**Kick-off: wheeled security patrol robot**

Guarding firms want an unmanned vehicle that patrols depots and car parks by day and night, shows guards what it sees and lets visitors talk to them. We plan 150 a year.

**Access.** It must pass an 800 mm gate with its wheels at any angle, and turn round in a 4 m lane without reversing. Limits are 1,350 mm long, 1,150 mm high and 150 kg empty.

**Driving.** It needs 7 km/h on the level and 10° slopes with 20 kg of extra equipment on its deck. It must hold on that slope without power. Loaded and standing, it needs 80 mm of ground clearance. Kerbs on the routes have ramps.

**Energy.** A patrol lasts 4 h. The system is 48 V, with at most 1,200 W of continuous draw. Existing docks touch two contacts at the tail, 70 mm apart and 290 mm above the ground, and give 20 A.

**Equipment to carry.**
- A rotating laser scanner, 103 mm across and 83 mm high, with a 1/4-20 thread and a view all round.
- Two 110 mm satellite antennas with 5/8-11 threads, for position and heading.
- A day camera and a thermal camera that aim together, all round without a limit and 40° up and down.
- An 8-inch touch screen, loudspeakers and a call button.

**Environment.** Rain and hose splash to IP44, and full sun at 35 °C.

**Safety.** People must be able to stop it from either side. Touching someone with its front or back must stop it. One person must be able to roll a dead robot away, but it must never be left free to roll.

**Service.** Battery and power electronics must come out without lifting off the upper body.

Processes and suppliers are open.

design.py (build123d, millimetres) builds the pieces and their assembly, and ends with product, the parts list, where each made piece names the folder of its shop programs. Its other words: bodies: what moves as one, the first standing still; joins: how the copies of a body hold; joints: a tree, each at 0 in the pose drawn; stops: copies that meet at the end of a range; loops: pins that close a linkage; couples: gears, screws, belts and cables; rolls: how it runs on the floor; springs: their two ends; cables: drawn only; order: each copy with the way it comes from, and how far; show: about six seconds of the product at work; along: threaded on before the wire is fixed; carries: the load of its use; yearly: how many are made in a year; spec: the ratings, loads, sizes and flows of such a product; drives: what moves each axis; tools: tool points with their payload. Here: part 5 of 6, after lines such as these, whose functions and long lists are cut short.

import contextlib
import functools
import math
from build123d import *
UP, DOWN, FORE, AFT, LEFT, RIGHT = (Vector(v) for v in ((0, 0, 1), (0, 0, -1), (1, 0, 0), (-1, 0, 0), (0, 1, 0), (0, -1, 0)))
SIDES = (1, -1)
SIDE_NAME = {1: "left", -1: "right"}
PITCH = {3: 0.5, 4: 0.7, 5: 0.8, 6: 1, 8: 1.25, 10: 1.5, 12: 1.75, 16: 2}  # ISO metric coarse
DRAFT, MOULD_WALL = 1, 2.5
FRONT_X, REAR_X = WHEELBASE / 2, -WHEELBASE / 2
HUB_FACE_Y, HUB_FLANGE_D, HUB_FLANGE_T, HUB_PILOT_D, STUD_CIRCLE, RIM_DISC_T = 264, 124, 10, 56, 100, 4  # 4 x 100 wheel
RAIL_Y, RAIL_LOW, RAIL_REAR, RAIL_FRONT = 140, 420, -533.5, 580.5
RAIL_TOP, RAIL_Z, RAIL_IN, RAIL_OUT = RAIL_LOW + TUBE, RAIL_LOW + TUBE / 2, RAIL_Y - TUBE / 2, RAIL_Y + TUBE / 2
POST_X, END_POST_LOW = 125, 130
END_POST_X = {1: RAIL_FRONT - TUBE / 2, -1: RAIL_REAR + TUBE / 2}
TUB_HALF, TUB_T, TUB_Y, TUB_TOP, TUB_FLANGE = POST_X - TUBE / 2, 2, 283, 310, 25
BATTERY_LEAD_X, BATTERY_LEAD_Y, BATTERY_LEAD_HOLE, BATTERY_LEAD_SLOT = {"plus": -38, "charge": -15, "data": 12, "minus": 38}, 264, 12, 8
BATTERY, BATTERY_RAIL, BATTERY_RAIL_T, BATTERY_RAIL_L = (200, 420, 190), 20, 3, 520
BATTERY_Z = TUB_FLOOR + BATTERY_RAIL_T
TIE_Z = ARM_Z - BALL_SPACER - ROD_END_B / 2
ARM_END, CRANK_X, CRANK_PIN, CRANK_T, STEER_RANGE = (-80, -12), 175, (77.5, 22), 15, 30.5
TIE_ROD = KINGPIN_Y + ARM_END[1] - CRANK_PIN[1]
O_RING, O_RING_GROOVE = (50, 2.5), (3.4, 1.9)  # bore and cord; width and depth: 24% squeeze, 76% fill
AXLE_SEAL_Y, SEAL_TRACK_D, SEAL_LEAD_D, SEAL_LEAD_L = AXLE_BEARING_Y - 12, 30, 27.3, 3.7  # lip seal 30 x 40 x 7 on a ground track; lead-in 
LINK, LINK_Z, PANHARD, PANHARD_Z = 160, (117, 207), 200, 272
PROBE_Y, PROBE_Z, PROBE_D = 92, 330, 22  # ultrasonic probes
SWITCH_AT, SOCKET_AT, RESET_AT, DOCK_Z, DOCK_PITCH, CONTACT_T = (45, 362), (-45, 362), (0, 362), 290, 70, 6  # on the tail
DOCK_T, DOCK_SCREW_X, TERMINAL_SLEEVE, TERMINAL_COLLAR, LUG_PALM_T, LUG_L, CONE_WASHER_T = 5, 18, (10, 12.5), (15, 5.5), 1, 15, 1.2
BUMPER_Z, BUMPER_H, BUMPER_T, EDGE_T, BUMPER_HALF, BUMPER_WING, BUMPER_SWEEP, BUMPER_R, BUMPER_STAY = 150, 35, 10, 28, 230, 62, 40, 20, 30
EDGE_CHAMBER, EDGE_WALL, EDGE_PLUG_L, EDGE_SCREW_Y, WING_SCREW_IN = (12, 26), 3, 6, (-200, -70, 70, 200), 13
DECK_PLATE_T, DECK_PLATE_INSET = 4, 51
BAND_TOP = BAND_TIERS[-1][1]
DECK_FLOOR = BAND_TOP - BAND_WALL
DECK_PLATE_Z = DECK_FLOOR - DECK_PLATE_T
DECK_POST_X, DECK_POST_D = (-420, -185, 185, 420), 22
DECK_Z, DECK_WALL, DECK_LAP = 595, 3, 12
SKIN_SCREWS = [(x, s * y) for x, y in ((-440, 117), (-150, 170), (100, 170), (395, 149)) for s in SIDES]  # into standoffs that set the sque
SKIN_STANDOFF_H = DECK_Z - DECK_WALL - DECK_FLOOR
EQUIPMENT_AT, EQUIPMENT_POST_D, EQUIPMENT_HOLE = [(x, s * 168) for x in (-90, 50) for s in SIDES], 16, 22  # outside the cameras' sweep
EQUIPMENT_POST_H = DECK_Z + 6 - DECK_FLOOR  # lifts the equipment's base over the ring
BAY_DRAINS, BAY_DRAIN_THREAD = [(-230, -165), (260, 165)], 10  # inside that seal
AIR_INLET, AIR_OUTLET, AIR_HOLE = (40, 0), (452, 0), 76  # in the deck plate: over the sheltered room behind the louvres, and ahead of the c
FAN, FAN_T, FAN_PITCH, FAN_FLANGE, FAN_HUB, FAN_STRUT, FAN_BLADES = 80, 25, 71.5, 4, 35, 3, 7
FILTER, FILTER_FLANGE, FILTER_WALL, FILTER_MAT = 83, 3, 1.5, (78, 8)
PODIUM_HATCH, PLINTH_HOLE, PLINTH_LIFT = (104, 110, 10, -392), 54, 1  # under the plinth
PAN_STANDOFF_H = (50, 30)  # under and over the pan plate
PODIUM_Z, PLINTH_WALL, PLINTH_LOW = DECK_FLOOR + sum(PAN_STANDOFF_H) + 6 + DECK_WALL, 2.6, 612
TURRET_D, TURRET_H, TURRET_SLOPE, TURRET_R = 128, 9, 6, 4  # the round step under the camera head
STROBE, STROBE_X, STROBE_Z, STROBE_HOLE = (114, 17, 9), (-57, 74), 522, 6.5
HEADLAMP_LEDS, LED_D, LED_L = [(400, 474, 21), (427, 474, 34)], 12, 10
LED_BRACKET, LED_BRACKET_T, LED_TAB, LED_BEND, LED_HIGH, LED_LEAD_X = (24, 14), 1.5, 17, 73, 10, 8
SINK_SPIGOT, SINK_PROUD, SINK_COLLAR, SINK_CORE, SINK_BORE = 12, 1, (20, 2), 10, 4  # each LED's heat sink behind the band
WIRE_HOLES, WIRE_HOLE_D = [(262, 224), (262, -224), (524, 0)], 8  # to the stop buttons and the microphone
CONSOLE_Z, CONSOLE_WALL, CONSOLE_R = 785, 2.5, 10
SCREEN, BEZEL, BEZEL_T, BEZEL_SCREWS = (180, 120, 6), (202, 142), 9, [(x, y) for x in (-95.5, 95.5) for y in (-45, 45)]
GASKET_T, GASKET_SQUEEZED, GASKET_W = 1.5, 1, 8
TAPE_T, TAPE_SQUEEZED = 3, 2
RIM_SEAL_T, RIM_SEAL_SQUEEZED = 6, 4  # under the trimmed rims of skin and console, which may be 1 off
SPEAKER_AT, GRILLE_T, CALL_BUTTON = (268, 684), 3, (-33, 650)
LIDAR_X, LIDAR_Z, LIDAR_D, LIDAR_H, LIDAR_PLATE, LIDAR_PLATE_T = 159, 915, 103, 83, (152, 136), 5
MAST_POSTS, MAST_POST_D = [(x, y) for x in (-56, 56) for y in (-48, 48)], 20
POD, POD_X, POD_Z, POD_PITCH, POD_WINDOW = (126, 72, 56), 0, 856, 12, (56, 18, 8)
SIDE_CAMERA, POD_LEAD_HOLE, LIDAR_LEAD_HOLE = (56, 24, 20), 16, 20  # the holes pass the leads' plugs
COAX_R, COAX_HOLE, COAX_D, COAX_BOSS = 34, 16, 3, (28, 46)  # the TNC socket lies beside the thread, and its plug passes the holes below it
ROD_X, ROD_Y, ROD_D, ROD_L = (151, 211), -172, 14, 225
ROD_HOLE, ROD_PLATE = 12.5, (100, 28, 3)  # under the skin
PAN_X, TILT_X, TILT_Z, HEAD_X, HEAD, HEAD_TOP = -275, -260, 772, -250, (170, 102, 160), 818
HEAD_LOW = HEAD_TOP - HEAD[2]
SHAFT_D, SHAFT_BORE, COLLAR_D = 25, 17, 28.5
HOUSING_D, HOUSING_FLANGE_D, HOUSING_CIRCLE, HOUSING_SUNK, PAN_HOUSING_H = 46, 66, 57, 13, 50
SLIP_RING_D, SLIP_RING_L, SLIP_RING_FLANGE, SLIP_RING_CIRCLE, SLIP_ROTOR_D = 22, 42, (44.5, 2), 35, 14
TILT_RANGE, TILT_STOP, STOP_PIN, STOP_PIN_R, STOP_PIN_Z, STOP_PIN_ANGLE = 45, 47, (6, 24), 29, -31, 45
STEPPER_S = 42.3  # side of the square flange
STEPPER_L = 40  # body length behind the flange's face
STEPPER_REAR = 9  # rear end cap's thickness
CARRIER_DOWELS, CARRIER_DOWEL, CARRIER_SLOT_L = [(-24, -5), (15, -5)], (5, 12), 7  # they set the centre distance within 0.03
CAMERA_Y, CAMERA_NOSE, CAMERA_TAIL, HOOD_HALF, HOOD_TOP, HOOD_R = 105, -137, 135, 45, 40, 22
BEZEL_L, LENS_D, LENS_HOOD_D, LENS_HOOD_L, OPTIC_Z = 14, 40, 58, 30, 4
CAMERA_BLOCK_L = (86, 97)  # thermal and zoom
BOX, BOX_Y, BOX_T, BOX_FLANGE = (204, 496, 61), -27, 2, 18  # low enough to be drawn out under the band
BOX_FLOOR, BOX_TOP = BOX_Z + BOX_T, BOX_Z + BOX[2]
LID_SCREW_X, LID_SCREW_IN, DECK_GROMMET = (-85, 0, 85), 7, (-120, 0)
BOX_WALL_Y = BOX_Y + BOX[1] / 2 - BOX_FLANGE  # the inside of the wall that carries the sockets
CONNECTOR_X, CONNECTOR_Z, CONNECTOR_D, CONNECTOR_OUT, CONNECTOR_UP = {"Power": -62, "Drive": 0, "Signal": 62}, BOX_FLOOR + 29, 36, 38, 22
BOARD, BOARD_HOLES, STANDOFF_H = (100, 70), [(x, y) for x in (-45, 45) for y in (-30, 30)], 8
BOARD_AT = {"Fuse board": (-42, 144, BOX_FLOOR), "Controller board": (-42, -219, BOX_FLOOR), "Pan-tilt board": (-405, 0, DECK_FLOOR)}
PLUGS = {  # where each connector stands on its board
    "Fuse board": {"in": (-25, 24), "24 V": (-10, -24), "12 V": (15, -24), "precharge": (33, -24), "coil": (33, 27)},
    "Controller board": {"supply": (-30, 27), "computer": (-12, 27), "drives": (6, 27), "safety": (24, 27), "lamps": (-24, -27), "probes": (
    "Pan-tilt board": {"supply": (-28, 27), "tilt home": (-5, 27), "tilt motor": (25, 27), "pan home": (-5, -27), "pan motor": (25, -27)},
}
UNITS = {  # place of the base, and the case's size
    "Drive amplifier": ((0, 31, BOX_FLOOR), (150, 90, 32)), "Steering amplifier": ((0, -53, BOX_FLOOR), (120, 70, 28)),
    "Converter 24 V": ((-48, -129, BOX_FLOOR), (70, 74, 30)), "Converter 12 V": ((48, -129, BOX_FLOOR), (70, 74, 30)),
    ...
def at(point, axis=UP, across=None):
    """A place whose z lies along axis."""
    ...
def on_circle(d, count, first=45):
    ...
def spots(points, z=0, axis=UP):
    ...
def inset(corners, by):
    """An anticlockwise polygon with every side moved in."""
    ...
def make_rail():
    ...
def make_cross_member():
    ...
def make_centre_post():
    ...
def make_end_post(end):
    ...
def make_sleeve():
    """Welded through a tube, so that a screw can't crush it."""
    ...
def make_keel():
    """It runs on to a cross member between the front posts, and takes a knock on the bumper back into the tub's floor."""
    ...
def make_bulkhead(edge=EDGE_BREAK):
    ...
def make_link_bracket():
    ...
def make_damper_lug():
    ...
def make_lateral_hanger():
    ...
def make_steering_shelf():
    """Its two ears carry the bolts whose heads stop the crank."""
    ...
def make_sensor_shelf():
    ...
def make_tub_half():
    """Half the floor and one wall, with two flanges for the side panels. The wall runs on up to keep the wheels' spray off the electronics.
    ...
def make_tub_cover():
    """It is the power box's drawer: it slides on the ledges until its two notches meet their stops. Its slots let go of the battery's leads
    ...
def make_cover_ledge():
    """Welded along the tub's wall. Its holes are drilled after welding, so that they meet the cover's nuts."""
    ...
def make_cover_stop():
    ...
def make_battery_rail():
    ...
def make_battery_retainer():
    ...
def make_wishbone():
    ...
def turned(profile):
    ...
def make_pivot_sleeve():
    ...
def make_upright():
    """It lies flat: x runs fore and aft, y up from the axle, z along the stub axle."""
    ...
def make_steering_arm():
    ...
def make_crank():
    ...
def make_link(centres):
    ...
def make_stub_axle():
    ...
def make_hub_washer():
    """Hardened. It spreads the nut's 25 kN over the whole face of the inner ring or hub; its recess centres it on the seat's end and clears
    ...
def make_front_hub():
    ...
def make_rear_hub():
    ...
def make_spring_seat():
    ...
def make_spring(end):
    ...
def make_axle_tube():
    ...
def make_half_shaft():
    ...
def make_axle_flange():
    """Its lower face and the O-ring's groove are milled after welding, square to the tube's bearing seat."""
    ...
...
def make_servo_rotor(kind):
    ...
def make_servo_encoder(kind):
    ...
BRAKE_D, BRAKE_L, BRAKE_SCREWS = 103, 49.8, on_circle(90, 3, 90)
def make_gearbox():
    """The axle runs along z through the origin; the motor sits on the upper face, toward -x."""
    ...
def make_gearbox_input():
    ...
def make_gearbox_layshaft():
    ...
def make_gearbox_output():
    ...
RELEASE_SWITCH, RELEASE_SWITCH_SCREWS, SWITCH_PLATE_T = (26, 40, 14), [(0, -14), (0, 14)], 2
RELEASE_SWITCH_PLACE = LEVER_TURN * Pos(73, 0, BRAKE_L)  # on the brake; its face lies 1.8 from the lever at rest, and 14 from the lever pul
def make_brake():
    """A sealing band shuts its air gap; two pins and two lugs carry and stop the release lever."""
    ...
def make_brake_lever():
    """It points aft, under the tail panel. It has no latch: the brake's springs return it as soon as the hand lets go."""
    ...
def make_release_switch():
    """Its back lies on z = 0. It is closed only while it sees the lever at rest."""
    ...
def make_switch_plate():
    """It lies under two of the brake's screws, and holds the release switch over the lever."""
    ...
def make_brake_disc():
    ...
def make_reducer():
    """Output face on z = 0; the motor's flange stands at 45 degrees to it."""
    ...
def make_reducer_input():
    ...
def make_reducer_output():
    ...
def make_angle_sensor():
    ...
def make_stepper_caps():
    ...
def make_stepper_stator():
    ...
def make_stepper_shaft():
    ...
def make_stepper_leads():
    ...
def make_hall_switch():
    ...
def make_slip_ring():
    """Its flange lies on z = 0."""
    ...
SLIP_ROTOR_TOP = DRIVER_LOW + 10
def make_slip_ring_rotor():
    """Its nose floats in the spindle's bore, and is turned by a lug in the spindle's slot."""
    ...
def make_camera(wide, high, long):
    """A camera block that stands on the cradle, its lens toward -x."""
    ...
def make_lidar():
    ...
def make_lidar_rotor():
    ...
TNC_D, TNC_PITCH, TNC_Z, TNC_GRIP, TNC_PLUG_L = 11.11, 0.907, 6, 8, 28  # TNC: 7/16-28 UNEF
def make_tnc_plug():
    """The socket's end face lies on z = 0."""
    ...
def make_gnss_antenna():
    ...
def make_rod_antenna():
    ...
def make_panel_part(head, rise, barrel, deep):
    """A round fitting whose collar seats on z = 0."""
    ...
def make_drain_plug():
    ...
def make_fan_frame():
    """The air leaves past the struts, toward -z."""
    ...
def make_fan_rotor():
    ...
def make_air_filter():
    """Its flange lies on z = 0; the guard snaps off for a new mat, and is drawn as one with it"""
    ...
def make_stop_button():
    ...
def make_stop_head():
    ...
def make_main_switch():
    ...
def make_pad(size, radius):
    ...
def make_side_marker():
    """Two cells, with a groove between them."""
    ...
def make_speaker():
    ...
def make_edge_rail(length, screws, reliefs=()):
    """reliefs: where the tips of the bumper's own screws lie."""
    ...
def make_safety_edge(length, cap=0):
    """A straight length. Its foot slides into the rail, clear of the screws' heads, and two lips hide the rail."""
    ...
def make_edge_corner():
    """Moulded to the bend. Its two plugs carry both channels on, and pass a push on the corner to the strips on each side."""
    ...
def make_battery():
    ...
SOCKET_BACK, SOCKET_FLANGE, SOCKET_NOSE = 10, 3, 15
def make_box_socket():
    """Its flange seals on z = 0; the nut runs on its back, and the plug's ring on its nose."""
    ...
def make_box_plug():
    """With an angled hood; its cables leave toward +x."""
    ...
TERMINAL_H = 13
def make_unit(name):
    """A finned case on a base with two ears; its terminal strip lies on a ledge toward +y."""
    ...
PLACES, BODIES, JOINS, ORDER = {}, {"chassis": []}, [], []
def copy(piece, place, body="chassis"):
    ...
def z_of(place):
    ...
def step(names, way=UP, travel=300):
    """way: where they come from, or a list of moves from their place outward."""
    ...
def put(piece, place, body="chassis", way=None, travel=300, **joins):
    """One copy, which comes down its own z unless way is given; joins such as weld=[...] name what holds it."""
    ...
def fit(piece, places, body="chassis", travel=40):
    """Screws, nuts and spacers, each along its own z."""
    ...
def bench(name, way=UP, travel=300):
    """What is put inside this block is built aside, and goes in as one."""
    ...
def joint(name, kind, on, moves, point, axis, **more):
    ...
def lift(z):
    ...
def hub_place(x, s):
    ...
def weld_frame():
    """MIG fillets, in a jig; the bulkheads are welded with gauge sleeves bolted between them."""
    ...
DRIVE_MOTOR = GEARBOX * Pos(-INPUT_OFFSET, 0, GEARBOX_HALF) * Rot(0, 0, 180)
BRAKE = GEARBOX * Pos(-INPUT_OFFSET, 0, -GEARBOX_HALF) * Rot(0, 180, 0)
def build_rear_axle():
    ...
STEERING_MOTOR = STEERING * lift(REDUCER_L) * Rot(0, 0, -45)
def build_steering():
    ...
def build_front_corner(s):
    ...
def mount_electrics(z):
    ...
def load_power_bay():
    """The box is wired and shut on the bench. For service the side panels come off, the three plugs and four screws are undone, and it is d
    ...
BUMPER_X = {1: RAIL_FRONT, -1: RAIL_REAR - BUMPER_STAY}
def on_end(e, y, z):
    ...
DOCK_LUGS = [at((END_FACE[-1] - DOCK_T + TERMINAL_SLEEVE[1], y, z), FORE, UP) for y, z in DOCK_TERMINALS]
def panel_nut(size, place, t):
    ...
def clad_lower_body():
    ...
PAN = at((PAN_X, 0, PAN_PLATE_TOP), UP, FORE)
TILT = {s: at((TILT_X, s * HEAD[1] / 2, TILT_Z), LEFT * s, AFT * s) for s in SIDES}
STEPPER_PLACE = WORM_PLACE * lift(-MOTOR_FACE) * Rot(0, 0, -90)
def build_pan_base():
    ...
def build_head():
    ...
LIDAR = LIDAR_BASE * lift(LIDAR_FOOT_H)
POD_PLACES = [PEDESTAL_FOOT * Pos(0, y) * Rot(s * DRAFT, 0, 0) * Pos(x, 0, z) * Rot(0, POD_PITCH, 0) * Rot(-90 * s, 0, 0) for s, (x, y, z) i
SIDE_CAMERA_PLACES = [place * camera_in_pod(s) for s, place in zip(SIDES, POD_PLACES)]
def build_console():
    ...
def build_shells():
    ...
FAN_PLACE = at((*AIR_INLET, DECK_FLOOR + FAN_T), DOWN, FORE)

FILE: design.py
def ventilate_deck():
    """The fan blows filtered air up into the bay, which leaves at the nose through a second filter. Both face down, out of the rain."""
    for x, y in (AIR_INLET, AIR_OUTLET):
        place = at((x, y, DECK_PLATE_Z), DOWN, FORE)
        step([copy("Air filter", place), copy("Filter mat", place * lift(FILTER_WALL))], DOWN, 60)
    step([copy("Fan", FAN_PLACE), copy("Fan rotor", FAN_PLACE, "fan rotor")], UP, 60)
    fit("Button screw M4x8", spots(OUTLET_SCREWS, DECK_PLATE_Z - FILTER_FLANGE, DOWN))
    fit("Button screw M4x40", spots(INLET_SCREWS, DECK_PLATE_Z - FILTER_FLANGE, DOWN), travel=50)
    fit("Lock nut M4", spots(INLET_SCREWS, DECK_FLOOR + FAN_T))
    joint("fan", "hinge", "chassis", "fan rotor", FAN_PLACE.position, UP)


def build_deck():
    with bench("deck"):
        plate = put("Deck plate", Location())
        put("Deck grommet", at((*DECK_GROMMET, DECK_PLATE_Z)), snap=[plate])
        for place in spots(WIRE_HOLES, DECK_PLATE_Z):
            put("Wire grommet", place, snap=[plate])
        for x, y in DECK_POSTS:
            put("Deck post", at((x, y, RAIL_TOP)), way=DOWN)
        fit("Cap screw M8x20", spots(DECK_POSTS, DECK_FLOOR))
        mount_electrics(DECK_FLOOR)
        ventilate_deck()
        fit("Lidar post", spots(MAST_AT, DECK_FLOOR))
        fit("Cap screw M6x20", spots(MAST_AT, DECK_PLATE_Z, DOWN))
        fit("Antenna mast", [at((x, y, DECK_FLOOR), UP, (0, -y, 0)) for x, y in GNSS_AT])
        fit("Cap screw M12x20", spots(GNSS_AT, DECK_PLATE_Z, DOWN))
        fit("Equipment post", spots(EQUIPMENT_AT, DECK_FLOOR))
        fit("Cap screw M8x20", spots(EQUIPMENT_AT, DECK_PLATE_Z, DOWN))
        build_pan_base()
        fit("Drain plug", spots(BAY_DRAINS, DECK_PLATE_Z, DOWN))
        fit("Skin standoff", spots(SKIN_SCREWS, DECK_FLOOR))
        fit("Button screw M4x12", spots(SKIN_SCREWS, DECK_PLATE_Z, DOWN))
        put("Deck seal", lift(DECK_FLOOR), glue=[plate])
        with bench("deck skin"):
            skin = put("Deck skin", Location())
            for place in spots(EQUIPMENT_AT, DECK_Z - DECK_WALL):
                put("Equipment grommet", place, snap=[skin])
            put("Console seal", lift(DECK_Z), glue=[skin])
            put("Antenna plate", at((ROD_MIDDLE, ROD_Y, DECK_Z - DECK_WALL - ROD_PLATE[2]), UP, FORE), way=DOWN)
            for x in ROD_X:
                put("Rod antenna", at((x, ROD_Y, DECK_Z)))
                panel_nut("M12", at((x, ROD_Y, DECK_Z)), DECK_WALL + ROD_PLATE[2])
        fit("Black screw M4x10", spots(SKIN_SCREWS, DECK_Z))
        fit("Nylon washer", spots(PLINTH_SCREWS, PODIUM_Z))
        with bench("plinth"):
            put("Plinth grommet", at((PAN_X, 0, PODIUM_Z + PLINTH_LIFT + TURRET_H)), snap=[put("Plinth", lift(PLINTH_LIFT))])
        fit("Button screw M4x12", spots(PLINTH_SCREWS, PODIUM_Z + PLINTH_LIFT + PLINTH_WALL))
        for x, y in GNSS_AT:
            foot = at((x, y, DECK_Z), UP, (0, -y, 0))
            put("Coax grommet", foot * Pos(COAX_R, 0, COAX_BOSS[1] - MOULD_WALL), snap=[put("Antenna foot", foot, glue=[skin])])
            put("Satellite antenna", foot * lift(FOOT_H))
            put("Coax plug", foot * Pos(COAX_R, 0, FOOT_H + TNC_Z), way=DOWN, travel=20)
        build_console()
        build_shells()
        build_head()
    for place in spots(DECK_POSTS, RAIL_LOW, DOWN):
        x, y, _ = place.position
        aside = AFT if x < REAR_X else RIGHT if y > 0 else LEFT  # past the rear axle and its lower links
        put("Cap screw M8x45", place, way=[DOWN * 50, aside * 60, DOWN * 400] if x < 0 else None, travel=50)


WHEELS = [(f"{end} {SIDE_NAME[s]} wheel", hub_place(x, s)) for end, x in (("rear", REAR_X), ("front", FRONT_X)) for s in SIDES]


def fit_wheels():
    for body, hub in WHEELS:
        rim = copy("Rim", hub, body)
        step([rim, copy("Tyre", hub, body)], z_of(hub))
        fit("Wheel nut", [hub * Pos(x, y, RIM_DISC_T) for x, y in on_circle(STUD_CIRCLE, 4)], body)
        put("Hubcap", hub * lift(RIM_OUT), body, snap=[rim])


weld_frame()
build_rear_axle()
build_steering()
for hand in SIDES:
    build_front_corner(hand)
load_power_bay()
clad_lower_body()
build_deck()
fit_wheels()


# Wiring; between two runs on different bodies a cable hangs free

CABLES, BEND = [], 3.3  # bend radius in diameters
RED, BLACK, ORANGE, GREY, YELLOW, BLUE = (f"{colour} plastic" for colour in ("red", "black", "orange", "grey", "yellow", "blue"))
BOX_RUN, FRAME_RUN, DECK_RUN = BOX_FLOOR + 50, RAIL_TOP + 14, DECK_FLOOR + 35
CHARGE_LEAD_D, TAP_LEAD_D = 7.5, 4.5  # 2 x 2.5 mm2 for the dock's 20 A; 6 mm2 from the contactor to the 10 A branch fuse
EDGE_LEAD_Y = {1: -110, -1: 110}  # the rear edge's lead comes down on the left, away from the swing of the brake's release switch
CAMERA_BOW, CAMERA_BOW_Z = (-14, -23), (16, 40, 48)  # the camera leads' slack for the tilt: aft and away from the worm, and its heights in the head
THREADED = {}


def cable(d, finish, *runs, cores=2):
    """Each run is a list of corners, on the chassis unless it begins with another body's name."""
    through = []
    for run in runs:
        body, corners = (run[0], run[1:]) if isinstance(run[0], str) else ("chassis", run)
        corners = [Vector(corner) for corner in corners]
        ways = [(b - a).normalized() for a, b in zip(corners, corners[1:])]
        through.append([body, corners[0], ways[0]])
        for corner, come, go in zip(corners[1:], ways, ways[1:]):
            reach = BEND * d * math.tan(math.radians(come.get_angle(go)) / 2)
            through += [[body, corner - come * reach, come], [body, corner + go * reach, go]]
        through.append([body, corners[-1], ways[-1]])
    CABLES.append({"d": d, "finish": finish, "cores": cores, "through": through})


def cables_through(centre, z):
    """Place and diameter of each cable that passes a grommet at height z."""
    for wire in CABLES:
        for a, b in zip(wire["through"], wire["through"][1:]):
            _, point, _ = max(a, b, key=lambda stop: abs(stop[2].Z))
            if (a[1].Z < z) != (b[1].Z < z) and math.dist((point.X, point.Y), centre) < 16:
                yield point, wire["d"]


def lead(place, point, way, length):
    """A cable's end at a point of a placed piece, and its first corner."""
    return [(place * Pos(point)).position, (place * Pos(Vector(point) + way * length)).position]


def terminal(name, x, row=0):
    """The same on a unit's terminal strip, in its inner or outer row."""
    (unit_x, unit_y, z), size = UNITS[name]
    return [(unit_x + x, unit_y + size[1] / 2 - 8 + 4.5 * row, height) for height in (z + TERMINAL_H, BOX_RUN if z == BOX_FLOOR else DECK_RUN)]


def plug(board, name, pin=0):
    (board_x, board_y, z), (x, y) = BOARD_AT[board], PLUGS[board][name]
    return [(board_x + x + pin, board_y + y, height) for height in (z + STANDOFF_H + 1.6, BOX_RUN if z == BOX_FLOOR else DECK_RUN)]


def next_free(way, spacing):
    """The next free place in a grommet or connector, on a spiral from its middle."""
    k = THREADED[way] = THREADED.get(way, -1) + 1
    return on_circle(2 * spacing * math.sqrt(k + 0.5), 1, 137.5 * k)[0]


def through_hole(centre, z0, z1):
    u, v = next_free(centre, 4.5)
    return [(centre[0] + u, centre[1] + v, z) for z in (z0, z1)]


def from_box(d, finish, start, use, route, *runs, cores=2):
    """Two cables: one inside the box as far as a socket, and one from its plug, over the left rail and along route."""
    u, v = next_free(use, 2.9 if use == "Signal" else 4.7)
    x, wall = CONNECTOR_X[use] + u, BOX_WALL_Y + BOX_T
    back, hood = wall - SOCKET_BACK, wall + CONNECTOR_OUT + v
    cable(d, finish, start + [(x, back - 50, BOX_RUN), (x, back - 18, CONNECTOR_Z + v), (x, back, CONNECTOR_Z + v)], cores=cores)
    inboard = [(x, RAIL_IN - 25, FRAME_RUN)] * (Vector(route[0]).Y < RAIL_IN)
    cable(d, finish, [(x, hood, CONNECTOR_Z + CONNECTOR_UP), (x, hood, FRAME_RUN)] + inboard + route, *runs, cores=cores)


def onto_deck():
    return through_hole(DECK_GROMMET, FRAME_RUN, DECK_RUN)


def into_console(z):
    return through_hole(CONSOLE_WAY, DECK_RUN, z)


def down_from_frame(end):
    """From the run along the frame down to a lead, and along it to its end."""
    return [(end[1].X, end[1].Y, FRAME_RUN), *end[::-1]]


def jumper(d, finish, a, b, cores=2):
    cable(d, finish, a + b[::-1], cores=cores)

def wire_power():
    pole = BATTERY_Z + BATTERY[2] - 30
    battery = lambda name: [(BATTERY_LEAD_X[name], y, z) for y, z in ((BATTERY[1] / 2 + 12, pole), (BATTERY_LEAD_Y, pole), (BATTERY_LEAD_Y, FRAME_RUN))]
    switch = lambda x: down_from_frame(lead(on_end(-1, *SWITCH_AT), (x, 0, -42), DOWN, 30))
    cable(7, RED, battery("plus") + [(BATTERY_LEAD_X["plus"], 90, FRAME_RUN)] + switch(5), cores=1)
    from_box(7, RED, terminal("Contactor", 6), "Power", switch(-5), cores=1)
    from_box(CHARGE_LEAD_D, BLACK, terminal("Charge guard", 25), "Power", battery("charge")[::-1])
    from_box(7, BLACK, terminal("Drive amplifier", 30), "Power", battery("minus")[::-1], cores=1)
    from_box(4, BLUE, plug("Controller board", "battery"), "Signal", battery("data")[::-1])
    socket = lambda x: down_from_frame(lead(on_end(-1, *SOCKET_AT), (x, 0, -26), DOWN, 40))
    from_box(6, BLACK, terminal("Charge guard", -25), "Power", socket(-3))
    from_box(2.5, YELLOW, terminal("Safety relay", 19, 1), "Signal", socket(5))
    for s, finish, lug in zip(SIDES, (RED, BLACK), DOCK_LUGS):
        crimp, bend = lead(lug * LUG_BARREL, (0, 0, -5), UP, 22)
        from_box(3.5, finish, terminal("Charge guard", 4 * s), "Power", down_from_frame([bend, bend + FORE * 80]) + [crimp], cores=1)
    jumper(3, GREY, terminal("Charge guard", 14), plug("Controller board", "charge"), 3)
    jumper(7, RED, terminal("Contactor", 18), terminal("Drive amplifier", 45), 1)
    jumper(TAP_LEAD_D, RED, terminal("Contactor", -4), terminal("Branch fuse", 16), 1)
    jumper(4, RED, terminal("Branch fuse", -16), plug("Fuse board", "in", -2.5), 1)
    jumper(4, BLACK, terminal("Drive amplifier", 20), plug("Fuse board", "in", 2.5), 1)
    jumper(3, RED, plug("Fuse board", "precharge"), terminal("Drive amplifier", 38), 1)
    jumper(3, YELLOW, terminal("Safety relay", -3, 1), plug("Fuse board", "coil"))
    for finish, x in ((RED, 56), (BLACK, 66)):
        jumper(6, finish, terminal("Drive amplifier", x), terminal("Steering amplifier", x - 12), 1)
    for rail, x in (("24 V", -28), ("12 V", 6)):
        jumper(5, BLACK, plug("Fuse board", rail), terminal(f"Converter {rail}", -26))
        jumper(6, BLACK, terminal(f"Converter {rail}", 0), terminal("Fuse block", x))
    jumper(4, GREY, terminal("Fuse block", -17), terminal("Safety relay", -26))
    jumper(4, GREY, terminal("Fuse block", -8), terminal("Safety relay", -21))
    jumper(4, GREY, terminal("Fuse block", 17), plug("Controller board", "supply"))
    jumper(4, GREY, terminal("Safety relay", -11), terminal("Drive amplifier", -68))
    jumper(4, GREY, terminal("Safety relay", -6), terminal("Drive amplifier", -6), 6)
    jumper(3, YELLOW, terminal("Safety relay", -1), plug("Controller board", "safety"))
    jumper(4, YELLOW, terminal("Safety relay", 26), terminal("Contactor", -18), 4)
    jumper(4, YELLOW, terminal("Safety relay", -23, 1), terminal("Drive amplifier", 0), 4)
    jumper(4, YELLOW, terminal("Safety relay", -13, 1), terminal("Steering amplifier", -28), 4)
    jumper(4, GREY, terminal("Fuse block", -2), terminal("Drive amplifier", 7))
    jumper(4, GREY, terminal("Drive amplifier", 13), terminal("Steering amplifier", -16))
    jumper(4, BLUE, plug("Controller board", "drives"), terminal("Steering amplifier", -50), 4)
    jumper(4, BLUE, terminal("Steering amplifier", -40), terminal("Drive amplifier", -58), 4)


def servo_leads(kind, place, length):
    r, z = SERVO[kind]["flange"] / 2, SERVO[kind]["length"]
    return lead(place, (0, r + 10, z - 21), LEFT, length), lead(place, (0, r + 6, z + 11), LEFT, length)


def wire_chassis():
    rear = [*servo_leads("drive", DRIVE_MOTOR, 15), lead(BRAKE, (0, -BRAKE_D / 2, 32), RIGHT, 15), lead(BRAKE * RELEASE_SWITCH_PLACE, (0, -RELEASE_SWITCH[1] / 2, -RELEASE_SWITCH[2] / 2), RIGHT, 20)]
    starts = [*(terminal("Drive amplifier", x) for x in (-45, -30, -18)), terminal("Safety relay", 10, 1)]
    for start, end, d, finish, cores, y, use in zip(starts, rear, (9, 5, 4, 3), (ORANGE, GREY, BLACK, YELLOW), (4, 8, 2, 4), (10, -5, -20, -30), ("Power", "Drive", "Drive", "Drive")):
        clamp = [(-POST_X - 40, y, FRAME_RUN), (REAR_X - 60, y, FRAME_RUN), (REAR_X - 60, y, RAIL_LOW)]
        from_box(d, finish, start, use, clamp, ["rear axle", *end[::-1]], cores=cores)
    for end, d, finish, cores, x in zip(servo_leads("steering", STEERING_MOTOR, 35), (6, 5), (ORANGE, GREY), (4, 8), (20, 32)):
        from_box(d, finish, terminal("Steering amplifier", x), "Drive", down_from_frame(end), cores=cores)
    sensor = [(CRANK_X - x, y, z) for x, y, z in ((25, -60, FRAME_RUN), (25, -60, TIE_Z), (25, 0, TIE_Z), (10, 0, TIE_Z))]
    from_box(3, GREY, plug("Controller board", "angle"), "Signal", sensor, cores=3)
    for e in SIDES:
        for s in SIDES:
            probe = lead(on_end(e, s * PROBE_Y, PROBE_Z), (0, 0, -24), DOWN, 25)
            from_box(3, GREY, plug("Controller board", "probes", 2.5 * e + 1.25 * s), "Signal", down_from_frame(probe), cores=4)
        top, inside, edge = BUMPER_Z + BUMPER_H / 2, END_POST_X[e] - 24 * e, BUMPER_X[e] + 20 * e
        to_edge = [(x, EDGE_LEAD_Y[e], z) for x, z in ((inside, FRAME_RUN), (inside, top + 10), (edge, top + 10), (edge, top))]
        from_box(2.5, YELLOW, terminal("Safety relay", 15 + 2 * e), "Signal", to_edge, cores=4)
    from_box(2.5, YELLOW, terminal("Safety relay", 21), "Signal", down_from_frame(lead(on_end(-1, *RESET_AT), (0, 0, -26), DOWN, 25)))
    lamps = [lead(place, (0, 0, GASKET_SQUEEZED), DOWN, 14) for place in STROBE_PLACES]
    lamps += [lead(hole, (0, 0, SINK_PROUD + LED_HIGH - LED_D / 4), DOWN, 24 - SINK_END) for hole in LED_HOLES]
    for k, end in enumerate(lamps):
        rise = (end[1].X, end[1].Y * 0.8, FRAME_RUN + 10) if k < len(STROBE_PLACES) else (POST_X + 120, end[1].Y * 0.8, FRAME_RUN)
        from_box(2.5, BLACK, plug("Controller board", "lamps", 2 * k - 7), "Signal", [rise] + end[::-1])
    for s, place, (x, y) in zip(SIDES, STOP_PLACES, WIRE_HOLES):
        to_button = [(POST_X, 0.9 * y, FRAME_RUN), (x, y, FRAME_RUN), (x, y, BAND_TOP + 14)] + lead(place, (0, 0, -28), DOWN, 13)[::-1]
        from_box(2.5, YELLOW, terminal("Safety relay", 6 + 2 * s), "Signal", to_button, cores=4)


PAST_PAN = [(PAN_X + 70, 45, DECK_RUN), (PAN_X - 70, 45, DECK_RUN)]


def wire_deck():
    past_posts = lambda k: [(-60, 45 + 2 * k, DECK_RUN), (100, 68 + 2 * k, DECK_RUN), (230, 68 + 2 * k, DECK_RUN)]
    from_box(6, BLACK, terminal("Fuse block", 28), "Drive", onto_deck() + past_posts(0) + terminal("Computer", 60)[::-1])
    from_box(4, BLUE, plug("Controller board", "computer"), "Signal", onto_deck() + past_posts(2) + terminal("Computer", 48)[::-1], cores=4)
    from_box(4, GREY, terminal("Safety relay", -16), "Drive", onto_deck() + PAST_PAN + plug("Pan-tilt board", "supply", -2.5)[::-1])
    cable(4, BLUE, terminal("Computer", 36) + past_posts(4)[::-1] + PAST_PAN + plug("Pan-tilt board", "supply", 2.5)[::-1])
    jumper(4, GREY, terminal("Satellite receiver", 25), terminal("Computer", 24), 6)
    jumper(4, GREY, terminal("Audio amplifier", 30), terminal("Computer", 12), 4)
    to_computer = [(LIDAR_X + 15, 70, DECK_RUN), (230, 70, DECK_RUN)]
    cable(5, BLUE, terminal("Router", 25) + to_computer + terminal("Computer", 0)[::-1], cores=10)
    from_computer = lambda x: terminal("Computer", x) + to_computer[::-1]
    lidar_lead, hole = LIDAR.position.Z + 8, PEDESTAL_Z + LIDAR_LEAD[2]
    drip_loop = [(LIDAR_X - x, 0, z) for x, z in ((60, hole), (84, hole), (116, hole - 20), (116, lidar_lead), (LIDAR_D / 2, lidar_lead))]
    cable(5, BLACK, from_computer(-12) + into_console(hole) + drip_loop, cores=8)
    for s, pod, camera in zip(SIDES, POD_PLACES, SIDE_CAMERA_PLACES):
        to_camera = [(pod * lift(-15)).position, (camera * lift(-SIDE_CAMERA[2])).position]
        cable(4, BLUE, terminal("Router", -8 + 4 * s) + into_console(POD_Z) + to_camera, cores=8)
    cable(5, BLACK, from_computer(-24) + into_console(DECK_Z + 50) + lead(SCREEN_PLACE, (0, 0, GASKET_SQUEEZED), DOWN, 50)[::-1], cores=12)
    cable(3, GREY, from_computer(-36) + into_console(DECK_Z + 30) + lead(CALL_PLACE, (0, 0, -26), DOWN, 25)[::-1])
    cable(2.5, BLACK, from_computer(-48) + lead(FAN_PLACE, (0, -FAN / 2, FAN_FLANGE / 2), RIGHT, 28)[::-1], cores=3)
    for s, place in zip(SIDES, SPEAKER_PLACES):
        cable(3, GREY, terminal("Audio amplifier", 8 * s) + into_console(DECK_Z + 60) + [(SPEAKER_AT[0] - 10, 10 * s, DECK_Z + 60)] + lead(place, (0, 0, -CONSOLE_WALL - 32), DOWN, 20)[::-1])
    x, y = WIRE_HOLES[2]
    cable(2.5, GREY, terminal("Audio amplifier", -30) + past_posts(3)[1::-1] + onto_deck()[::-1] + [(x, y, FRAME_RUN), (x, y, BAND_TOP + 12)] + lead(MIC_PLACE, (0, 0, -4.5), DOWN, 14)[::-1])
    for s, (x, y) in zip(SIDES, COAX_AT):
        to_plug = [(230, 80 + 2 * s, DECK_RUN), (80, 80 + 2 * s, DECK_RUN), (x, y, DECK_RUN), (x, y, DECK_Z + FOOT_H + TNC_Z + TNC_GRIP - TNC_PLUG_L)]
        cable(COAX_D, BLACK, terminal("Satellite receiver", -15 - 8 * s) + to_plug)
    for x, port in zip(ROD_X, (5, 40)):
        cable(2.5, BLACK, terminal("Router", port) + [(x, ROD_Y, DECK_RUN - 2), (x, ROD_Y, DECK_Z - 14)])


def wire_pan_tilt():
    """Four cables end on each side of the slip ring, so nothing twists in the spindle; the cameras' go on through the hollow tilt shaft."""
    stator = lambda x, y: onto_deck()[::-1] + [(PAN_X + x, y, FRAME_RUN), (PAN_X + x, y, DECK_FLOOR - SLIP_RING_L)]
    rotor = lambda x, y, z: ["head", (PAN_X + x, y, DECK_FLOOR + SLIP_ROTOR_TOP), (PAN_X + x, y, HEAD_LOW + z)]
    motor = lambda plate: lead(plate * STEPPER_PLACE, (0, -STEPPER_S / 2 - 12, 0.6 * STEPPER_REAR - STEPPER_L), RIGHT, 18)
    hall = lambda plate, axis: lead(plate * HALL_PLACE[axis], (5, 0, 14), AFT, 12)
    cable(4, GREY, plug("Pan-tilt board", "pan motor") + [(PAN_X - 105, -89, DECK_RUN)] + motor(PAN)[::-1], cores=4)
    cable(2.5, GREY, plug("Pan-tilt board", "pan home") + hall(PAN, "pan")[::-1], cores=3)
    cable(4, GREY, plug("Pan-tilt board", "tilt motor") + PAST_PAN[::-1] + stator(-3, 3), cores=4)
    cable(4, GREY, rotor(-3, 3, 25) + motor(TILT[1])[::-1], cores=4)
    cable(2.5, GREY, plug("Pan-tilt board", "tilt home") + PAST_PAN[::-1] + stator(-3, -3), cores=3)
    cable(2.5, GREY, rotor(-3, -3, 22) + [(PAN_X + 80, -12, HEAD_LOW + 50), (PAN_X + 80, -12, TILT_Z)] + hall(TILT[1], "tilt")[::-1], cores=3)
    for s, long in zip(SIDES, CAMERA_BLOCK_L):
        x, y, z = TILT_X + 2.5 * s, TILT_WINDOW_Z - 2.5 * s, TILT_Z + 3
        inside = ["cameras", (x, y, TILT_Z - 20), (x, y, z), (x, s * CAMERA_Y, z), (TILT_X + CAMERA_FACE + 1 + long, s * CAMERA_Y, z)]
        cable(4, BLUE, terminal("Router", -30 + 6 * s) + [(-60, 3 * s - 25, DECK_RUN)] + stator(3, 3 * s), cores=8)
        rise = rotor(3, 3 * s, CAMERA_BOW_Z[0])
        bow = [Vector(rise[-1]) + Vector(*CAMERA_BOW, high - CAMERA_BOW_Z[0]) for high in CAMERA_BOW_Z[1:]]
        cable(4, BLUE, rise + bow, inside, cores=8)


wire_power()
wire_chassis()
wire_deck()
wire_pan_tilt()


def made(folder, material, finish, **more):
    return {"folder": folder, "material": material, "finish": finish, **more}


def bought(title, material, finish, grams, **more):
    return {"bought": title, "material": material, "finish": finish, "grams": grams, **more}


def thread(d, start, way, length, male=False, pitch=None):
    return {"male": male, "d": d, "pitch": pitch or PITCH[d], "from": Vector(start), "to": Vector(start) + way * length}


def tapped(d, places, depth):
    return [thread(d, place.position, -z_of(place), depth) for place in places]


SOCKET_THREADS = [thread(CONNECTOR_D, (0, 0, z), UP, length, male=True, pitch=1.5) for z, length in ((-SOCKET_BACK, SOCKET_BACK), (SOCKET_FLANGE, SOCKET_NOSE - SOCKET_FLANGE))]
PLUG_THREADS = [thread(CONNECTOR_D, (0, 0, SOCKET_NOSE), DOWN, SOCKET_NOSE - SOCKET_FLANGE - 1, pitch=1.5)]


def copies(piece, part):
    return [place * part for place in PLACES[piece]]


if __name__ == "__main__":
    assembly = Compound(children=[
        *copies("Tub half", make_tub_half()),  # Tub half
        *copies("Clinch nut M5", make_clinch_nut(5)),  # Clinch nut M5
        *copies("Battery rail", make_battery_rail()),  # Battery rail
        *copies("Cover ledge", make_cover_ledge()),  # Cover ledge
        *copies("Cover stop", make_cover_stop()),  # Cover stop
        *copies("Centre post", make_centre_post()),  # Centre post
        *copies("Link bracket", make_link_bracket()),  # Link bracket
        *copies("Keel", make_keel()),  # Keel
        *copies("Sensor shelf", make_sensor_shelf()),  # Sensor shelf
        *copies("Steering shelf", make_steering_shelf()),  # Steering shelf
        *copies("Bulkhead", make_bulkhead()),  # Bulkhead
        *copies("Rail", make_rail()),  # Rail
        *copies("Cross member", make_cross_member()),  # Cross member
        *copies("Lateral hanger", make_lateral_hanger()),  # Lateral hanger
        *copies("Damper lug", make_damper_lug()),  # Damper lug
        *copies("Front post", make_end_post(1)),  # Front post
        *copies("Sleeve", make_sleeve()),  # Sleeve
        *copies("Rivet nut", make_rivet_nut()),  # Rivet nut
        *copies("Rear post", make_end_post(-1)),  # Rear post
        *copies("Differential left output", make_gearbox_output()),  # Differential left output
        *copies("Differential right output", make_gearbox_output()),  # Differential right output
        *copies("Differential layshaft", make_gearbox_layshaft()),  # Differential layshaft
        *copies("Differential input", make_gearbox_input()),  # Differential input
        *copies("Differential case", make_gearbox()),  # Differential case
        *copies("Drive motor", make_servo("drive")),  # Drive motor
        *copies("Drive motor rotor", make_servo_rotor("drive")),  # Drive motor rotor
        *copies("Drive encoder", make_servo_encoder("drive")),  # Drive encoder
        *copies("Cap screw M5x20", make_cap_screw(5, 20)),  # Cap screw M5x20
        *copies("Brake", make_brake()),  # Brake
        *copies("Brake lever", make_brake_lever()),  # Brake lever
        *copies("Brake disc", make_brake_disc()),  # Brake disc
        *copies("Release switch", make_release_switch()),  # Release switch
        *copies("Switch plate", make_switch_plate()),  # Switch plate
        *copies("Cap screw M5x60", make_cap_screw(5, 60)),  # Cap screw M5x60
        *copies("Axle tube", make_axle_tube()),  # Axle tube
        *copies("Axle plate", make_axle_plate()),  # Axle plate
        *copies("Axle flange", make_axle_flange()),  # Axle flange
        *copies("O-ring", make_o_ring(*O_RING)),  # O-ring
        *copies("Cap screw M8x20", make_cap_screw(8, 20)),  # Cap screw M8x20
        *copies("Half shaft", make_half_shaft()),  # Half shaft
        *copies("Key", make_key()),  # Key
        *copies("Axle seal", make_seal(SEAL_TRACK_D)),  # Axle seal
        *copies("Shaft seal", make_seal(SHAFT_D)),  # Shaft seal
        *copies("Bearing 6204 outer ring", make_bearing_ring("6204", False)),  # Bearing 6204 outer ring
        *copies("Bearing 6204 inner ring", make_bearing_ring("6204", True)),  # Bearing 6204 inner ring
        *copies("Circlip", make_circlip()),  # Circlip
        *copies("Rear hub", make_rear_hub()),  # Rear hub
        *copies("Wheel stud", make_hex_bolt(10, 30)),  # Wheel stud
        *copies("Hub washer", make_hub_washer()),  # Hub washer
        *copies("Lock nut M16", make_nut(16, *NUT[16])),  # Lock nut M16
        *copies("Lateral lug", make_lateral_lug()),  # Lateral lug
        *copies("Lateral rod", make_link(PANHARD)),  # Lateral rod
        *copies("Jam nut M10", make_nut(10, *JAM_NUT[10])),  # Jam nut M10
        *copies("Rod end M10", make_rod_end_body(10)),  # Rod end M10
        *copies("Rod end M10 ball", make_rod_end_ball()),  # Rod end M10 ball
        *copies("Spacer 10x7", ring(10.2, 14, 7)),  # Spacer 10x7
        *copies("Cap screw M10x40", make_cap_screw(10, 40)),  # Cap screw M10x40
        *copies("Lock nut M10", make_nut(10, *NUT[10])),  # Lock nut M10
        *copies("Rear damper body", make_damper_body("rear")),  # Rear damper body
        *copies("Rear damper rod", make_damper_rod("rear")),  # Rear damper rod
        *copies("Rear damper ball", make_rod_end_ball()),  # Rear damper ball
        *copies("Rear spring", make_spring("rear")),  # Rear spring
        *copies("Spring seat", make_spring_seat()),  # Spring seat
        *copies("Spacer 10x20", ring(10.2, 14, 20)),  # Spacer 10x20
        *copies("Cap screw M10x55", make_cap_screw(10, 55)),  # Cap screw M10x55
        *copies("Trailing link", make_link(LINK)),  # Trailing link
        *copies("Angle sensor", make_angle_sensor()),  # Angle sensor
        *copies("Button screw M4x8", make_button_screw(4, 8)),  # Button screw M4x8
        *copies("Crank", make_crank()),  # Crank
        *copies("Steering reducer input", make_reducer_input()),  # Steering reducer input
        *copies("Steering reducer output", make_reducer_output()),  # Steering reducer output
        *copies("Steering reducer", make_reducer()),  # Steering reducer
        *copies("Sensor magnet", ring(0, 6, 2.5)),  # Sensor magnet
        *copies("Steering motor", make_servo("steering")),  # Steering motor
        *copies("Steering motor rotor", make_servo_rotor("steering")),  # Steering motor rotor
        *copies("Steering encoder", make_servo_encoder("steering")),  # Steering encoder
        *copies("Cap screw M4x20", make_cap_screw(4, 20)),  # Cap screw M4x20
        *copies("Cap screw M5x14", make_cap_screw(5, 14)),  # Cap screw M5x14
        *copies("Set screw M6x12", make_set_screw(6, 12)),  # Set screw M6x12
        *copies("Front damper body", make_damper_body("front")),  # Front damper body
        *copies("Front damper rod", make_damper_rod("front")),  # Front damper rod
        *copies("Front damper ball", make_rod_end_ball()),  # Front damper ball
        *copies("Front spring", make_spring("front")),  # Front spring
        *copies("Spacer 10x38", ring(10.2, 14, 38)),  # Spacer 10x38
        *copies("Cap screw M10x120", make_cap_screw(10, 120)),  # Cap screw M10x120
        *copies("Wishbone", make_wishbone()),  # Wishbone
        *copies("Bush", make_bush()),  # Bush
        *copies("Pivot sleeve", make_pivot_sleeve()),  # Pivot sleeve
        *copies("Jam nut M12", make_nut(12, *JAM_NUT[12])),  # Jam nut M12
        *copies("Rod end M12", make_rod_end_body(12)),  # Rod end M12
        *copies("Rod end M12 ball", make_rod_end_ball()),  # Rod end M12 ball
        *copies("Upright", make_upright()),  # Upright
        *copies("Stub axle", make_stub_axle()),  # Stub axle
        *copies("Steering arm", make_steering_arm()),  # Steering arm
        *copies("Spacer 20x11", ring(20.1, 26, 11)),  # Spacer 20x11
        *copies("Front hub", make_front_hub()),  # Front hub
        *copies("Bearing 6004 outer ring", make_bearing_ring("6004", False)),  # Bearing 6004 outer ring
        *copies("Bearing 6004 inner ring", make_bearing_ring("6004", True)),  # Bearing 6004 inner ring
        *copies("Spacer 20x28", ring(20.1, 26, 28)),  # Spacer 20x28
        *copies("Spacer 10x14", ring(10.2, 14, 14)),  # Spacer 10x14
        *copies("Cap screw M10x35", make_cap_screw(10, 35)),  # Cap screw M10x35
        *copies("Cap screw M10x50", make_cap_screw(10, 50)),  # Cap screw M10x50
        *copies("Tie rod", make_link(TIE_ROD)),  # Tie rod
        *copies("Cap screw M10x45", make_cap_screw(10, 45)),  # Cap screw M10x45
        *copies("Battery", make_battery()),  # Battery
        *copies("Battery retainer", make_battery_retainer()),  # Battery retainer
        *copies("Button screw M6x12", make_button_screw(6, 12)),  # Button screw M6x12
        *copies("Button screw M5x8", make_button_screw(5, 8)),  # Button screw M5x8
        *copies("Tub cover", make_tub_cover()),  # Tub cover
        *copies("Battery grommet", make_grommet(TUB_T, BATTERY_LEAD_HOLE, 8)),  # Battery grommet
        *copies("Rubber mount", make_rubber_mount()),  # Rubber mount
        *copies("Button screw M6x8", make_button_screw(6, 8)),  # Button screw M6x8
        *copies("Box", make_box()),  # Box
        *copies("Socket wall", make_box_end(True)),  # Socket wall
        *copies("Box end", make_box_end(False)),  # Box end
        *copies("Clinch nut M4", make_clinch_nut(4)),  # Clinch nut M4
        *copies("Clinch nut M3", make_clinch_nut(3)),  # Clinch nut M3
        *copies("Power socket", make_box_socket()),  # Power socket
        *copies("Drive socket", make_box_socket()),  # Drive socket
        *copies("Signal socket", make_box_socket()),  # Signal socket
        *copies("Panel nut M36", make_nut(CONNECTOR_D, 41, 7)),  # Panel nut M36
        *copies("Drive amplifier", make_unit("Drive amplifier")),  # Drive amplifier
        *copies("Button screw M4x6", make_button_screw(4, 6)),  # Button screw M4x6
        *copies("Steering amplifier", make_unit("Steering amplifier")),  # Steering amplifier
        *copies("Converter 24 V", make_unit("Converter 24 V")),  # Converter 24 V
        *copies("Converter 12 V", make_unit("Converter 12 V")),  # Converter 12 V
        *copies("Contactor", make_unit("Contactor")),  # Contactor
        *copies("Safety relay", make_unit("Safety relay")),  # Safety relay
        *copies("Charge guard", make_unit("Charge guard")),  # Charge guard
        *copies("Fuse block", make_unit("Fuse block")),  # Fuse block
        *copies("Branch fuse", make_unit("Branch fuse")),  # Branch fuse
        *copies("Board standoff", make_standoff(3, 5.5, STANDOFF_H, 4)),  # Board standoff
        *copies("Fuse board", make_board()),  # Fuse board
        *copies("Button screw M3x6", make_button_screw(3, 6)),  # Button screw M3x6
        *copies("Controller board", make_board()),  # Controller board
        *copies("Box lid", make_box_lid()),  # Box lid
        *copies("Lid seal", make_lid_seal()),  # Lid seal
        *copies("Power plug", make_box_plug()),  # Power plug
        *copies("Drive plug", make_box_plug()),  # Drive plug
        *copies("Signal plug", make_box_plug()),  # Signal plug
        *copies("Left side panel", make_side_panel(1)),  # Left side panel
        *copies("Louvre", make_louvre()),  # Louvre
        *copies("Tapping screw 3.5x9.5", make_tapping_screw(3.5, 9.5)),  # Tapping screw 3.5x9.5
        *copies("Side marker", make_side_marker()),  # Side marker
        *copies("Bay seal", make_bay_seal()),  # Bay seal
        *copies("Black screw M5x6", make_button_screw(5, 6)),  # Black screw M5x6
        *copies("Right side panel", make_side_panel(-1)),  # Right side panel
        *copies("Nose panel", make_end_panel(1)),  # Nose panel
        *copies("Ultrasonic probe", make_panel_part(26, 2.5, PROBE_D, 24)),  # Ultrasonic probe
        *copies("Panel nut M22", make_nut(22, 26, 3.5)),  # Panel nut M22
        *copies("Black screw M6x20", make_button_screw(6, 20)),  # Black screw M6x20
        *copies("Bumper bar", make_bumper_bar()),  # Bumper bar
        *copies("Safety edge", make_safety_edge(EDGE_L)),  # Safety edge
        *copies("Edge rail", make_edge_rail(EDGE_L, EDGE_SCREWS, (-RAIL_Y, RAIL_Y))),  # Edge rail
        *copies("Edge corner", make_edge_corner()),  # Edge corner
        *copies("Wing rail", make_edge_rail(WING_L, WING_SCREWS)),  # Wing rail
        *copies("Wing edge", make_safety_edge(WING_L, EDGE_WALL)),  # Wing edge
        *copies("Cap screw M8x40", make_cap_screw(8, 40)),  # Cap screw M8x40
        *copies("Tail panel", make_end_panel(-1)),  # Tail panel
        *copies("Main switch", make_main_switch()),  # Main switch
        *copies("Charge socket", make_panel_part(30, 12, 22, 26)),  # Charge socket
        *copies("Reset button", make_panel_part(18, 2, 16, 26)),  # Reset button
        *copies("Dock block", make_dock_block()),  # Dock block
        *copies("Dock contact", make_dock_contact()),  # Dock contact
        *copies("Terminal sleeve", ring(5.3, *TERMINAL_SLEEVE)),  # Terminal sleeve
        *copies("Cable lug", make_cable_lug()),  # Cable lug
        *copies("Conical washer", ring(5.3, 11, CONE_WASHER_T)),  # Conical washer
        *copies("Nylon washer", ring(4.3, 14, 1)),  # Nylon washer
        *copies("Button screw M4x12", make_button_screw(4, 12)),  # Button screw M4x12
        *copies("Bumper stay", ring(8.4, 25, BUMPER_STAY)),  # Bumper stay
        *copies("Cap screw M8x70", make_cap_screw(8, 70)),  # Cap screw M8x70
        *copies("Deck plate", make_deck_plate()),  # Deck plate
        *copies("Deck grommet", make_membrane_grommet(DECK_PLATE_T, DECK_GROMMET, DECK_PLATE_Z)),  # Deck grommet
        *copies("Wire grommet", make_grommet(DECK_PLATE_T, WIRE_HOLE_D, 5)),  # Wire grommet
        *copies("Deck post", make_post(DECK_POST_D, DECK_PLATE_Z - RAIL_TOP, 8)),  # Deck post
        *copies("Computer", make_unit("Computer")),  # Computer
        *copies("Router", make_unit("Router")),  # Router
        *copies("Satellite receiver", make_unit("Satellite receiver")),  # Satellite receiver
        *copies("Audio amplifier", make_unit("Audio amplifier")),  # Audio amplifier
        *copies("Pan-tilt board", make_board()),  # Pan-tilt board

        *copies("Air filter", make_air_filter()),  # Air filter
        *copies("Filter mat", ring(0, *FILTER_MAT)),  # Filter mat
        *copies("Fan", make_fan_frame()),  # Fan
        *copies("Fan rotor", make_fan_rotor()),  # Fan rotor
        *copies("Button screw M4x40", make_button_screw(4, 40)),  # Button screw M4x40
        *copies("Lock nut M4", make_nut(4, *NUT[4])),  # Lock nut M4
        *copies("Lidar post", make_post(MAST_POST_D, CONSOLE_Z - CONSOLE_WALL - DECK_FLOOR, 6)),  # Lidar post
        *copies("Cap screw M6x20", make_cap_screw(6, 20)),  # Cap screw M6x20
        *copies("Antenna mast", make_antenna_mast()),  # Antenna mast
        *copies("Equipment post", make_post(EQUIPMENT_POST_D, EQUIPMENT_POST_H, 8)),  # Equipment post
        *copies("Cap screw M12x20", make_cap_screw(12, 20)),  # Cap screw M12x20
        *copies("Slip ring", make_slip_ring()),  # Slip ring
        *copies("Slip ring rotor", make_slip_ring_rotor()),  # Slip ring rotor
        *copies("Pan standoff", make_standoff(4, 8, PAN_STANDOFF_H[0])),  # Pan standoff
        *copies("Pan plate", make_pan_plate()),  # Pan plate
        *copies("Pan housing", make_housing(PAN_HOUSING)),  # Pan housing
        *copies("Button screw M4x10", make_button_screw(4, 10)),  # Button screw M4x10
        *copies("Bearing 6805 outer ring", make_bearing_ring("6805", False)),  # Bearing 6805 outer ring
        *copies("Bearing 6805 inner ring", make_bearing_ring("6805", True)),  # Bearing 6805 inner ring
        *copies("Pan spindle", make_pan_spindle()),  # Pan spindle
        *copies("Worm wheel", make_worm_wheel()),  # Worm wheel
        *copies("Set screw M5x6", make_set_screw(5, 6)),  # Set screw M5x6
        *copies("Home magnet", ring(0, 4, 2)),  # Home magnet
        *copies("Hall switch", make_hall_switch()),  # Hall switch
        *copies("Button screw M3x12", make_button_screw(3, 12)),  # Button screw M3x12
        *copies("Worm carrier", make_worm_carrier()),  # Worm carrier
        *copies("Worm", make_worm()),  # Worm
        *copies("Bearing 626 outer ring", make_bearing_ring("626", False)),  # Bearing 626 outer ring
        *copies("Bearing 626 inner ring", make_bearing_ring("626", True)),  # Bearing 626 inner ring
        *copies("Lock nut M5", make_nut(5, *NUT[5])),  # Lock nut M5
        *copies("Keeper washer", ring(4.3, 12, 1)),  # Keeper washer
        *copies("Stepper caps", make_stepper_caps()),  # Stepper caps
        *copies("Stepper stator", make_stepper_stator()),  # Stepper stator
        *copies("Stepper leads", make_stepper_leads()),  # Stepper leads
        *copies("Stepper shaft", make_stepper_shaft()),  # Stepper shaft
        *copies("Cap screw M3x10", make_cap_screw(3, 10)),  # Cap screw M3x10
        *copies("Set screw M4x4", make_set_screw(4, 4)),  # Set screw M4x4
        *copies("Carrier dowel", make_dowel(*CARRIER_DOWEL)),  # Carrier dowel
        *copies("Plinth standoff", make_standoff(4, 8, PAN_STANDOFF_H[1], 12)),  # Plinth standoff
        *copies("Drain plug", make_drain_plug()),  # Drain plug
        *copies("Skin standoff", make_standoff(4, 8, SKIN_STANDOFF_H)),  # Skin standoff
        *copies("Deck seal", make_foam_strip(deck_plan(5), 22, RIM_SEAL_T)),  # Deck seal
        *copies("Deck skin", make_deck_skin()),  # Deck skin
        *copies("Equipment grommet", make_grommet(DECK_WALL, EQUIPMENT_HOLE, EQUIPMENT_POST_D - 0.8)),  # Equipment grommet
        *copies("Console seal", make_foam_strip(inset(CONSOLE_PLAN, -0.5), 10, RIM_SEAL_T)),  # Console seal
        *copies("Antenna plate", make_antenna_plate()),  # Antenna plate
        *copies("Rod antenna", make_rod_antenna()),  # Rod antenna
        *copies("Panel nut M12", make_nut(12, 15, 3.5)),  # Panel nut M12
        *copies("Black screw M4x10", make_button_screw(4, 10)),  # Black screw M4x10
        *copies("Plinth", make_plinth()),  # Plinth
        *copies("Plinth grommet", make_grommet(PLINTH_WALL, PLINTH_HOLE, HOUSING_D + 1.2)),  # Plinth grommet
        *copies("Antenna foot", make_antenna_foot()),  # Antenna foot
        *copies("Coax grommet", make_grommet(MOULD_WALL, COAX_HOLE, COAX_D)),  # Coax grommet
        *copies("Satellite antenna", make_gnss_antenna()),  # Satellite antenna
        *copies("Coax plug", make_tnc_plug()),  # Coax plug
        *copies("Console", make_console()),  # Console
        *copies("Screen gasket", make_gasket()),  # Screen gasket
        *copies("Screen", make_pad(SCREEN, 1)),  # Screen
        *copies("Screen bezel", make_bezel()),  # Screen bezel
        *copies("Call button", make_panel_part(18, 2, 16, 26)),  # Call button
        *copies("Panel nut M16", make_nut(16, 19, 3.5)),  # Panel nut M16
        *copies("Speaker", make_speaker()),  # Speaker
        *copies("Left grille", make_grille(1)),  # Left grille
        *copies("Right grille", make_grille(-1)),  # Right grille
        *copies("Console boss", make_console_boss()),  # Console boss
        *copies("Roof grommet", make_membrane_grommet(CONSOLE_WALL, CONSOLE_WAY, CONSOLE_Z - CONSOLE_WALL)),  # Roof grommet
        *copies("Pedestal seal", make_foam_strip(PEDESTAL_PLAN, 9, TAPE_T)),  # Pedestal seal
        *copies("Riser", make_riser()),  # Riser
        *copies("Pedestal", make_pedestal()),  # Pedestal
        *copies("Lead grommet", make_grommet(MOULD_WALL, LIDAR_LEAD_HOLE, 5)),  # Lead grommet
        *copies("Pod", make_pod()),  # Pod
        *copies("Left camera seat", make_camera_seat(1)),  # Left camera seat
        *copies("Right camera seat", make_camera_seat(-1)),  # Right camera seat
        *copies("Side camera", make_side_camera()),  # Side camera
        *copies("Lidar plate", make_lidar_plate()),  # Lidar plate
        *copies("Dowel", make_dowel(4, 26)),  # Dowel
        *copies("Lidar foot", make_lidar_foot()),  # Lidar foot
        *copies("Lidar", make_lidar()),  # Lidar
        *copies("Lidar rotor", make_lidar_rotor()),  # Lidar rotor
        *copies("Lidar screw", socket_screw(6.35, 28.6, [(4.75, 0), (4.75, 6.35, 0.6)], 6.35, 4.76)),  # Lidar screw
        *copies("Cap screw M6x150", make_cap_screw(6, 150)),  # Cap screw M6x150
        *copies("Band", make_band()),  # Band
        *copies("Strobe pad", make_strobe_pad()),  # Strobe pad
        *copies("Blue strobe", make_pad(STROBE, 5)),  # Blue strobe
        *copies("Red strobe", make_pad(STROBE, 5)),  # Red strobe
        *copies("Lamp heat sink", make_lamp_sink()),  # Lamp heat sink
        *copies("LED bracket", make_led_bracket()),  # LED bracket
        *copies("Headlamp LED", turned([(0, 0), (LED_D / 2, 0), (LED_D / 2, LED_L, 0.5), (0, LED_L)])),  # Headlamp LED
        *copies("Left headlamp lens", make_headlamp_lens(1)),  # Left headlamp lens
        *copies("Right headlamp lens", make_headlamp_lens(-1)),  # Right headlamp lens
        *copies("Ring", make_ring()),  # Ring
        *copies("Ring boss", make_ring_boss()),  # Ring boss
        *copies("Insert M5", ring(5, 6, 0, -10)),  # Insert M5
        *copies("Stop button", make_stop_button()),  # Stop button
        *copies("Stop button head", make_stop_head()),  # Stop button head
        *copies("Microphone", ring(0, 9.7, 4.5)),  # Microphone
        *copies("Button screw M5x16", make_button_screw(5, 16)),  # Button screw M5x16
        *copies("Head shell", make_head_shell()),  # Head shell
        *copies("Neck hub", make_shaft_hub()),  # Neck hub
        *copies("Cap screw M4x16", make_cap_screw(4, 16)),  # Cap screw M4x16
        *copies("Cheek gasket", make_cheek_gasket()),  # Cheek gasket
        *copies("Left cheek", make_cheek(True)),  # Left cheek
        *copies("Tilt housing", make_housing(TILT_HOUSING)),  # Tilt housing
        *copies("Tilt shaft", make_tilt_shaft()),  # Tilt shaft
        *copies("Window bush", make_window_bush()),  # Window bush
        *copies("Stop pin", make_dowel(*STOP_PIN)),  # Stop pin
        *copies("Black screw M4x16", make_button_screw(4, 16)),  # Black screw M4x16
        *copies("Spring washer", make_spring_washer()),  # Spring washer
        *copies("Right cheek", make_cheek(False)),  # Right cheek
        *copies("Shaft hub", make_shaft_hub()),  # Shaft hub
        *copies("Hub gasket", make_hub_gasket()),  # Hub gasket
        *copies("Set screw M5x10", make_set_screw(5, 10)),  # Set screw M5x10
        *copies("Left cradle", make_cradle(1)),  # Left cradle
        *copies("Thermal camera", make_camera(46, 52, CAMERA_BLOCK_L[0])),  # Thermal camera
        *copies("Left camera body", make_camera_body(1)),  # Left camera body
        *copies("Left camera bezel", make_camera_bezel(1)),  # Left camera bezel
        *copies("Right camera bezel", make_camera_bezel(-1)),  # Right camera bezel
        *copies("Bezel seal", make_bezel_seal()),  # Bezel seal
        *copies("Lens hood", make_lens_hood()),  # Lens hood
        *copies("Thermal window", ring(0, LENS_D - 4.2, 2)),  # Thermal window
        *copies("Left camera hood", make_camera_hood(1)),  # Left camera hood
        *copies("Right cradle", make_cradle(-1)),  # Right cradle
        *copies("Zoom camera", make_camera(50, 56, CAMERA_BLOCK_L[1])),  # Zoom camera
        *copies("Right camera body", make_camera_body(-1)),  # Right camera body
        *copies("Camera window", ring(0, LENS_D + 6, 3)),  # Camera window
        *copies("Right camera hood", make_camera_hood(-1)),  # Right camera hood
        *copies("Cap screw M8x45", make_cap_screw(8, 45)),  # Cap screw M8x45
        *copies("Rim", make_rim()),  # Rim
        *copies("Tyre", make_tyre()),  # Tyre
        *copies("Wheel nut", make_nut(10, *NUT[10])),  # Wheel nut
        *copies("Hubcap", make_hubcap()),  # Hubcap
    ])

product = {
    "name": "Wheeled security patrol robot",
    "yearly": 150,
    "pieces": {
        "Tub half": made("tub_half", "mild steel S235", "black paint"),
        "Battery rail": made("battery_rail", "mild steel S235", "black paint"),
        "Centre post": made("centre_post", "mild steel S235", "black paint"),
        "Link bracket": made("link_bracket", "mild steel S235", "black paint"),
        "Keel": made("keel", "mild steel S235", "black paint"),
        "Sensor shelf": made("sensor_shelf", "mild steel S235", "black paint"),
        "Steering shelf": made("steering_shelf", "mild steel S235", "black paint"),
        "Bulkhead": made("bulkhead", "mild steel S235", "black paint"),
        "Rail": made("rail", "mild steel S235", "black paint"),
        "Cross member": made("cross_member", "mild steel S235", "black paint"),
        "Lateral hanger": made("lateral_hanger", "mild steel S235", "black paint"),
        "Damper lug": made("damper_lug", "mild steel S235", "black paint"),
        "Front post": made("front_post", "mild steel S235", "black paint"),
        "Sleeve": made("sleeve", "mild steel S235", "black paint"),
        "Rear post": made("rear_post", "mild steel S235", "black paint"),
        "Axle tube": made("axle_tube", "structural steel S355", "black paint"),
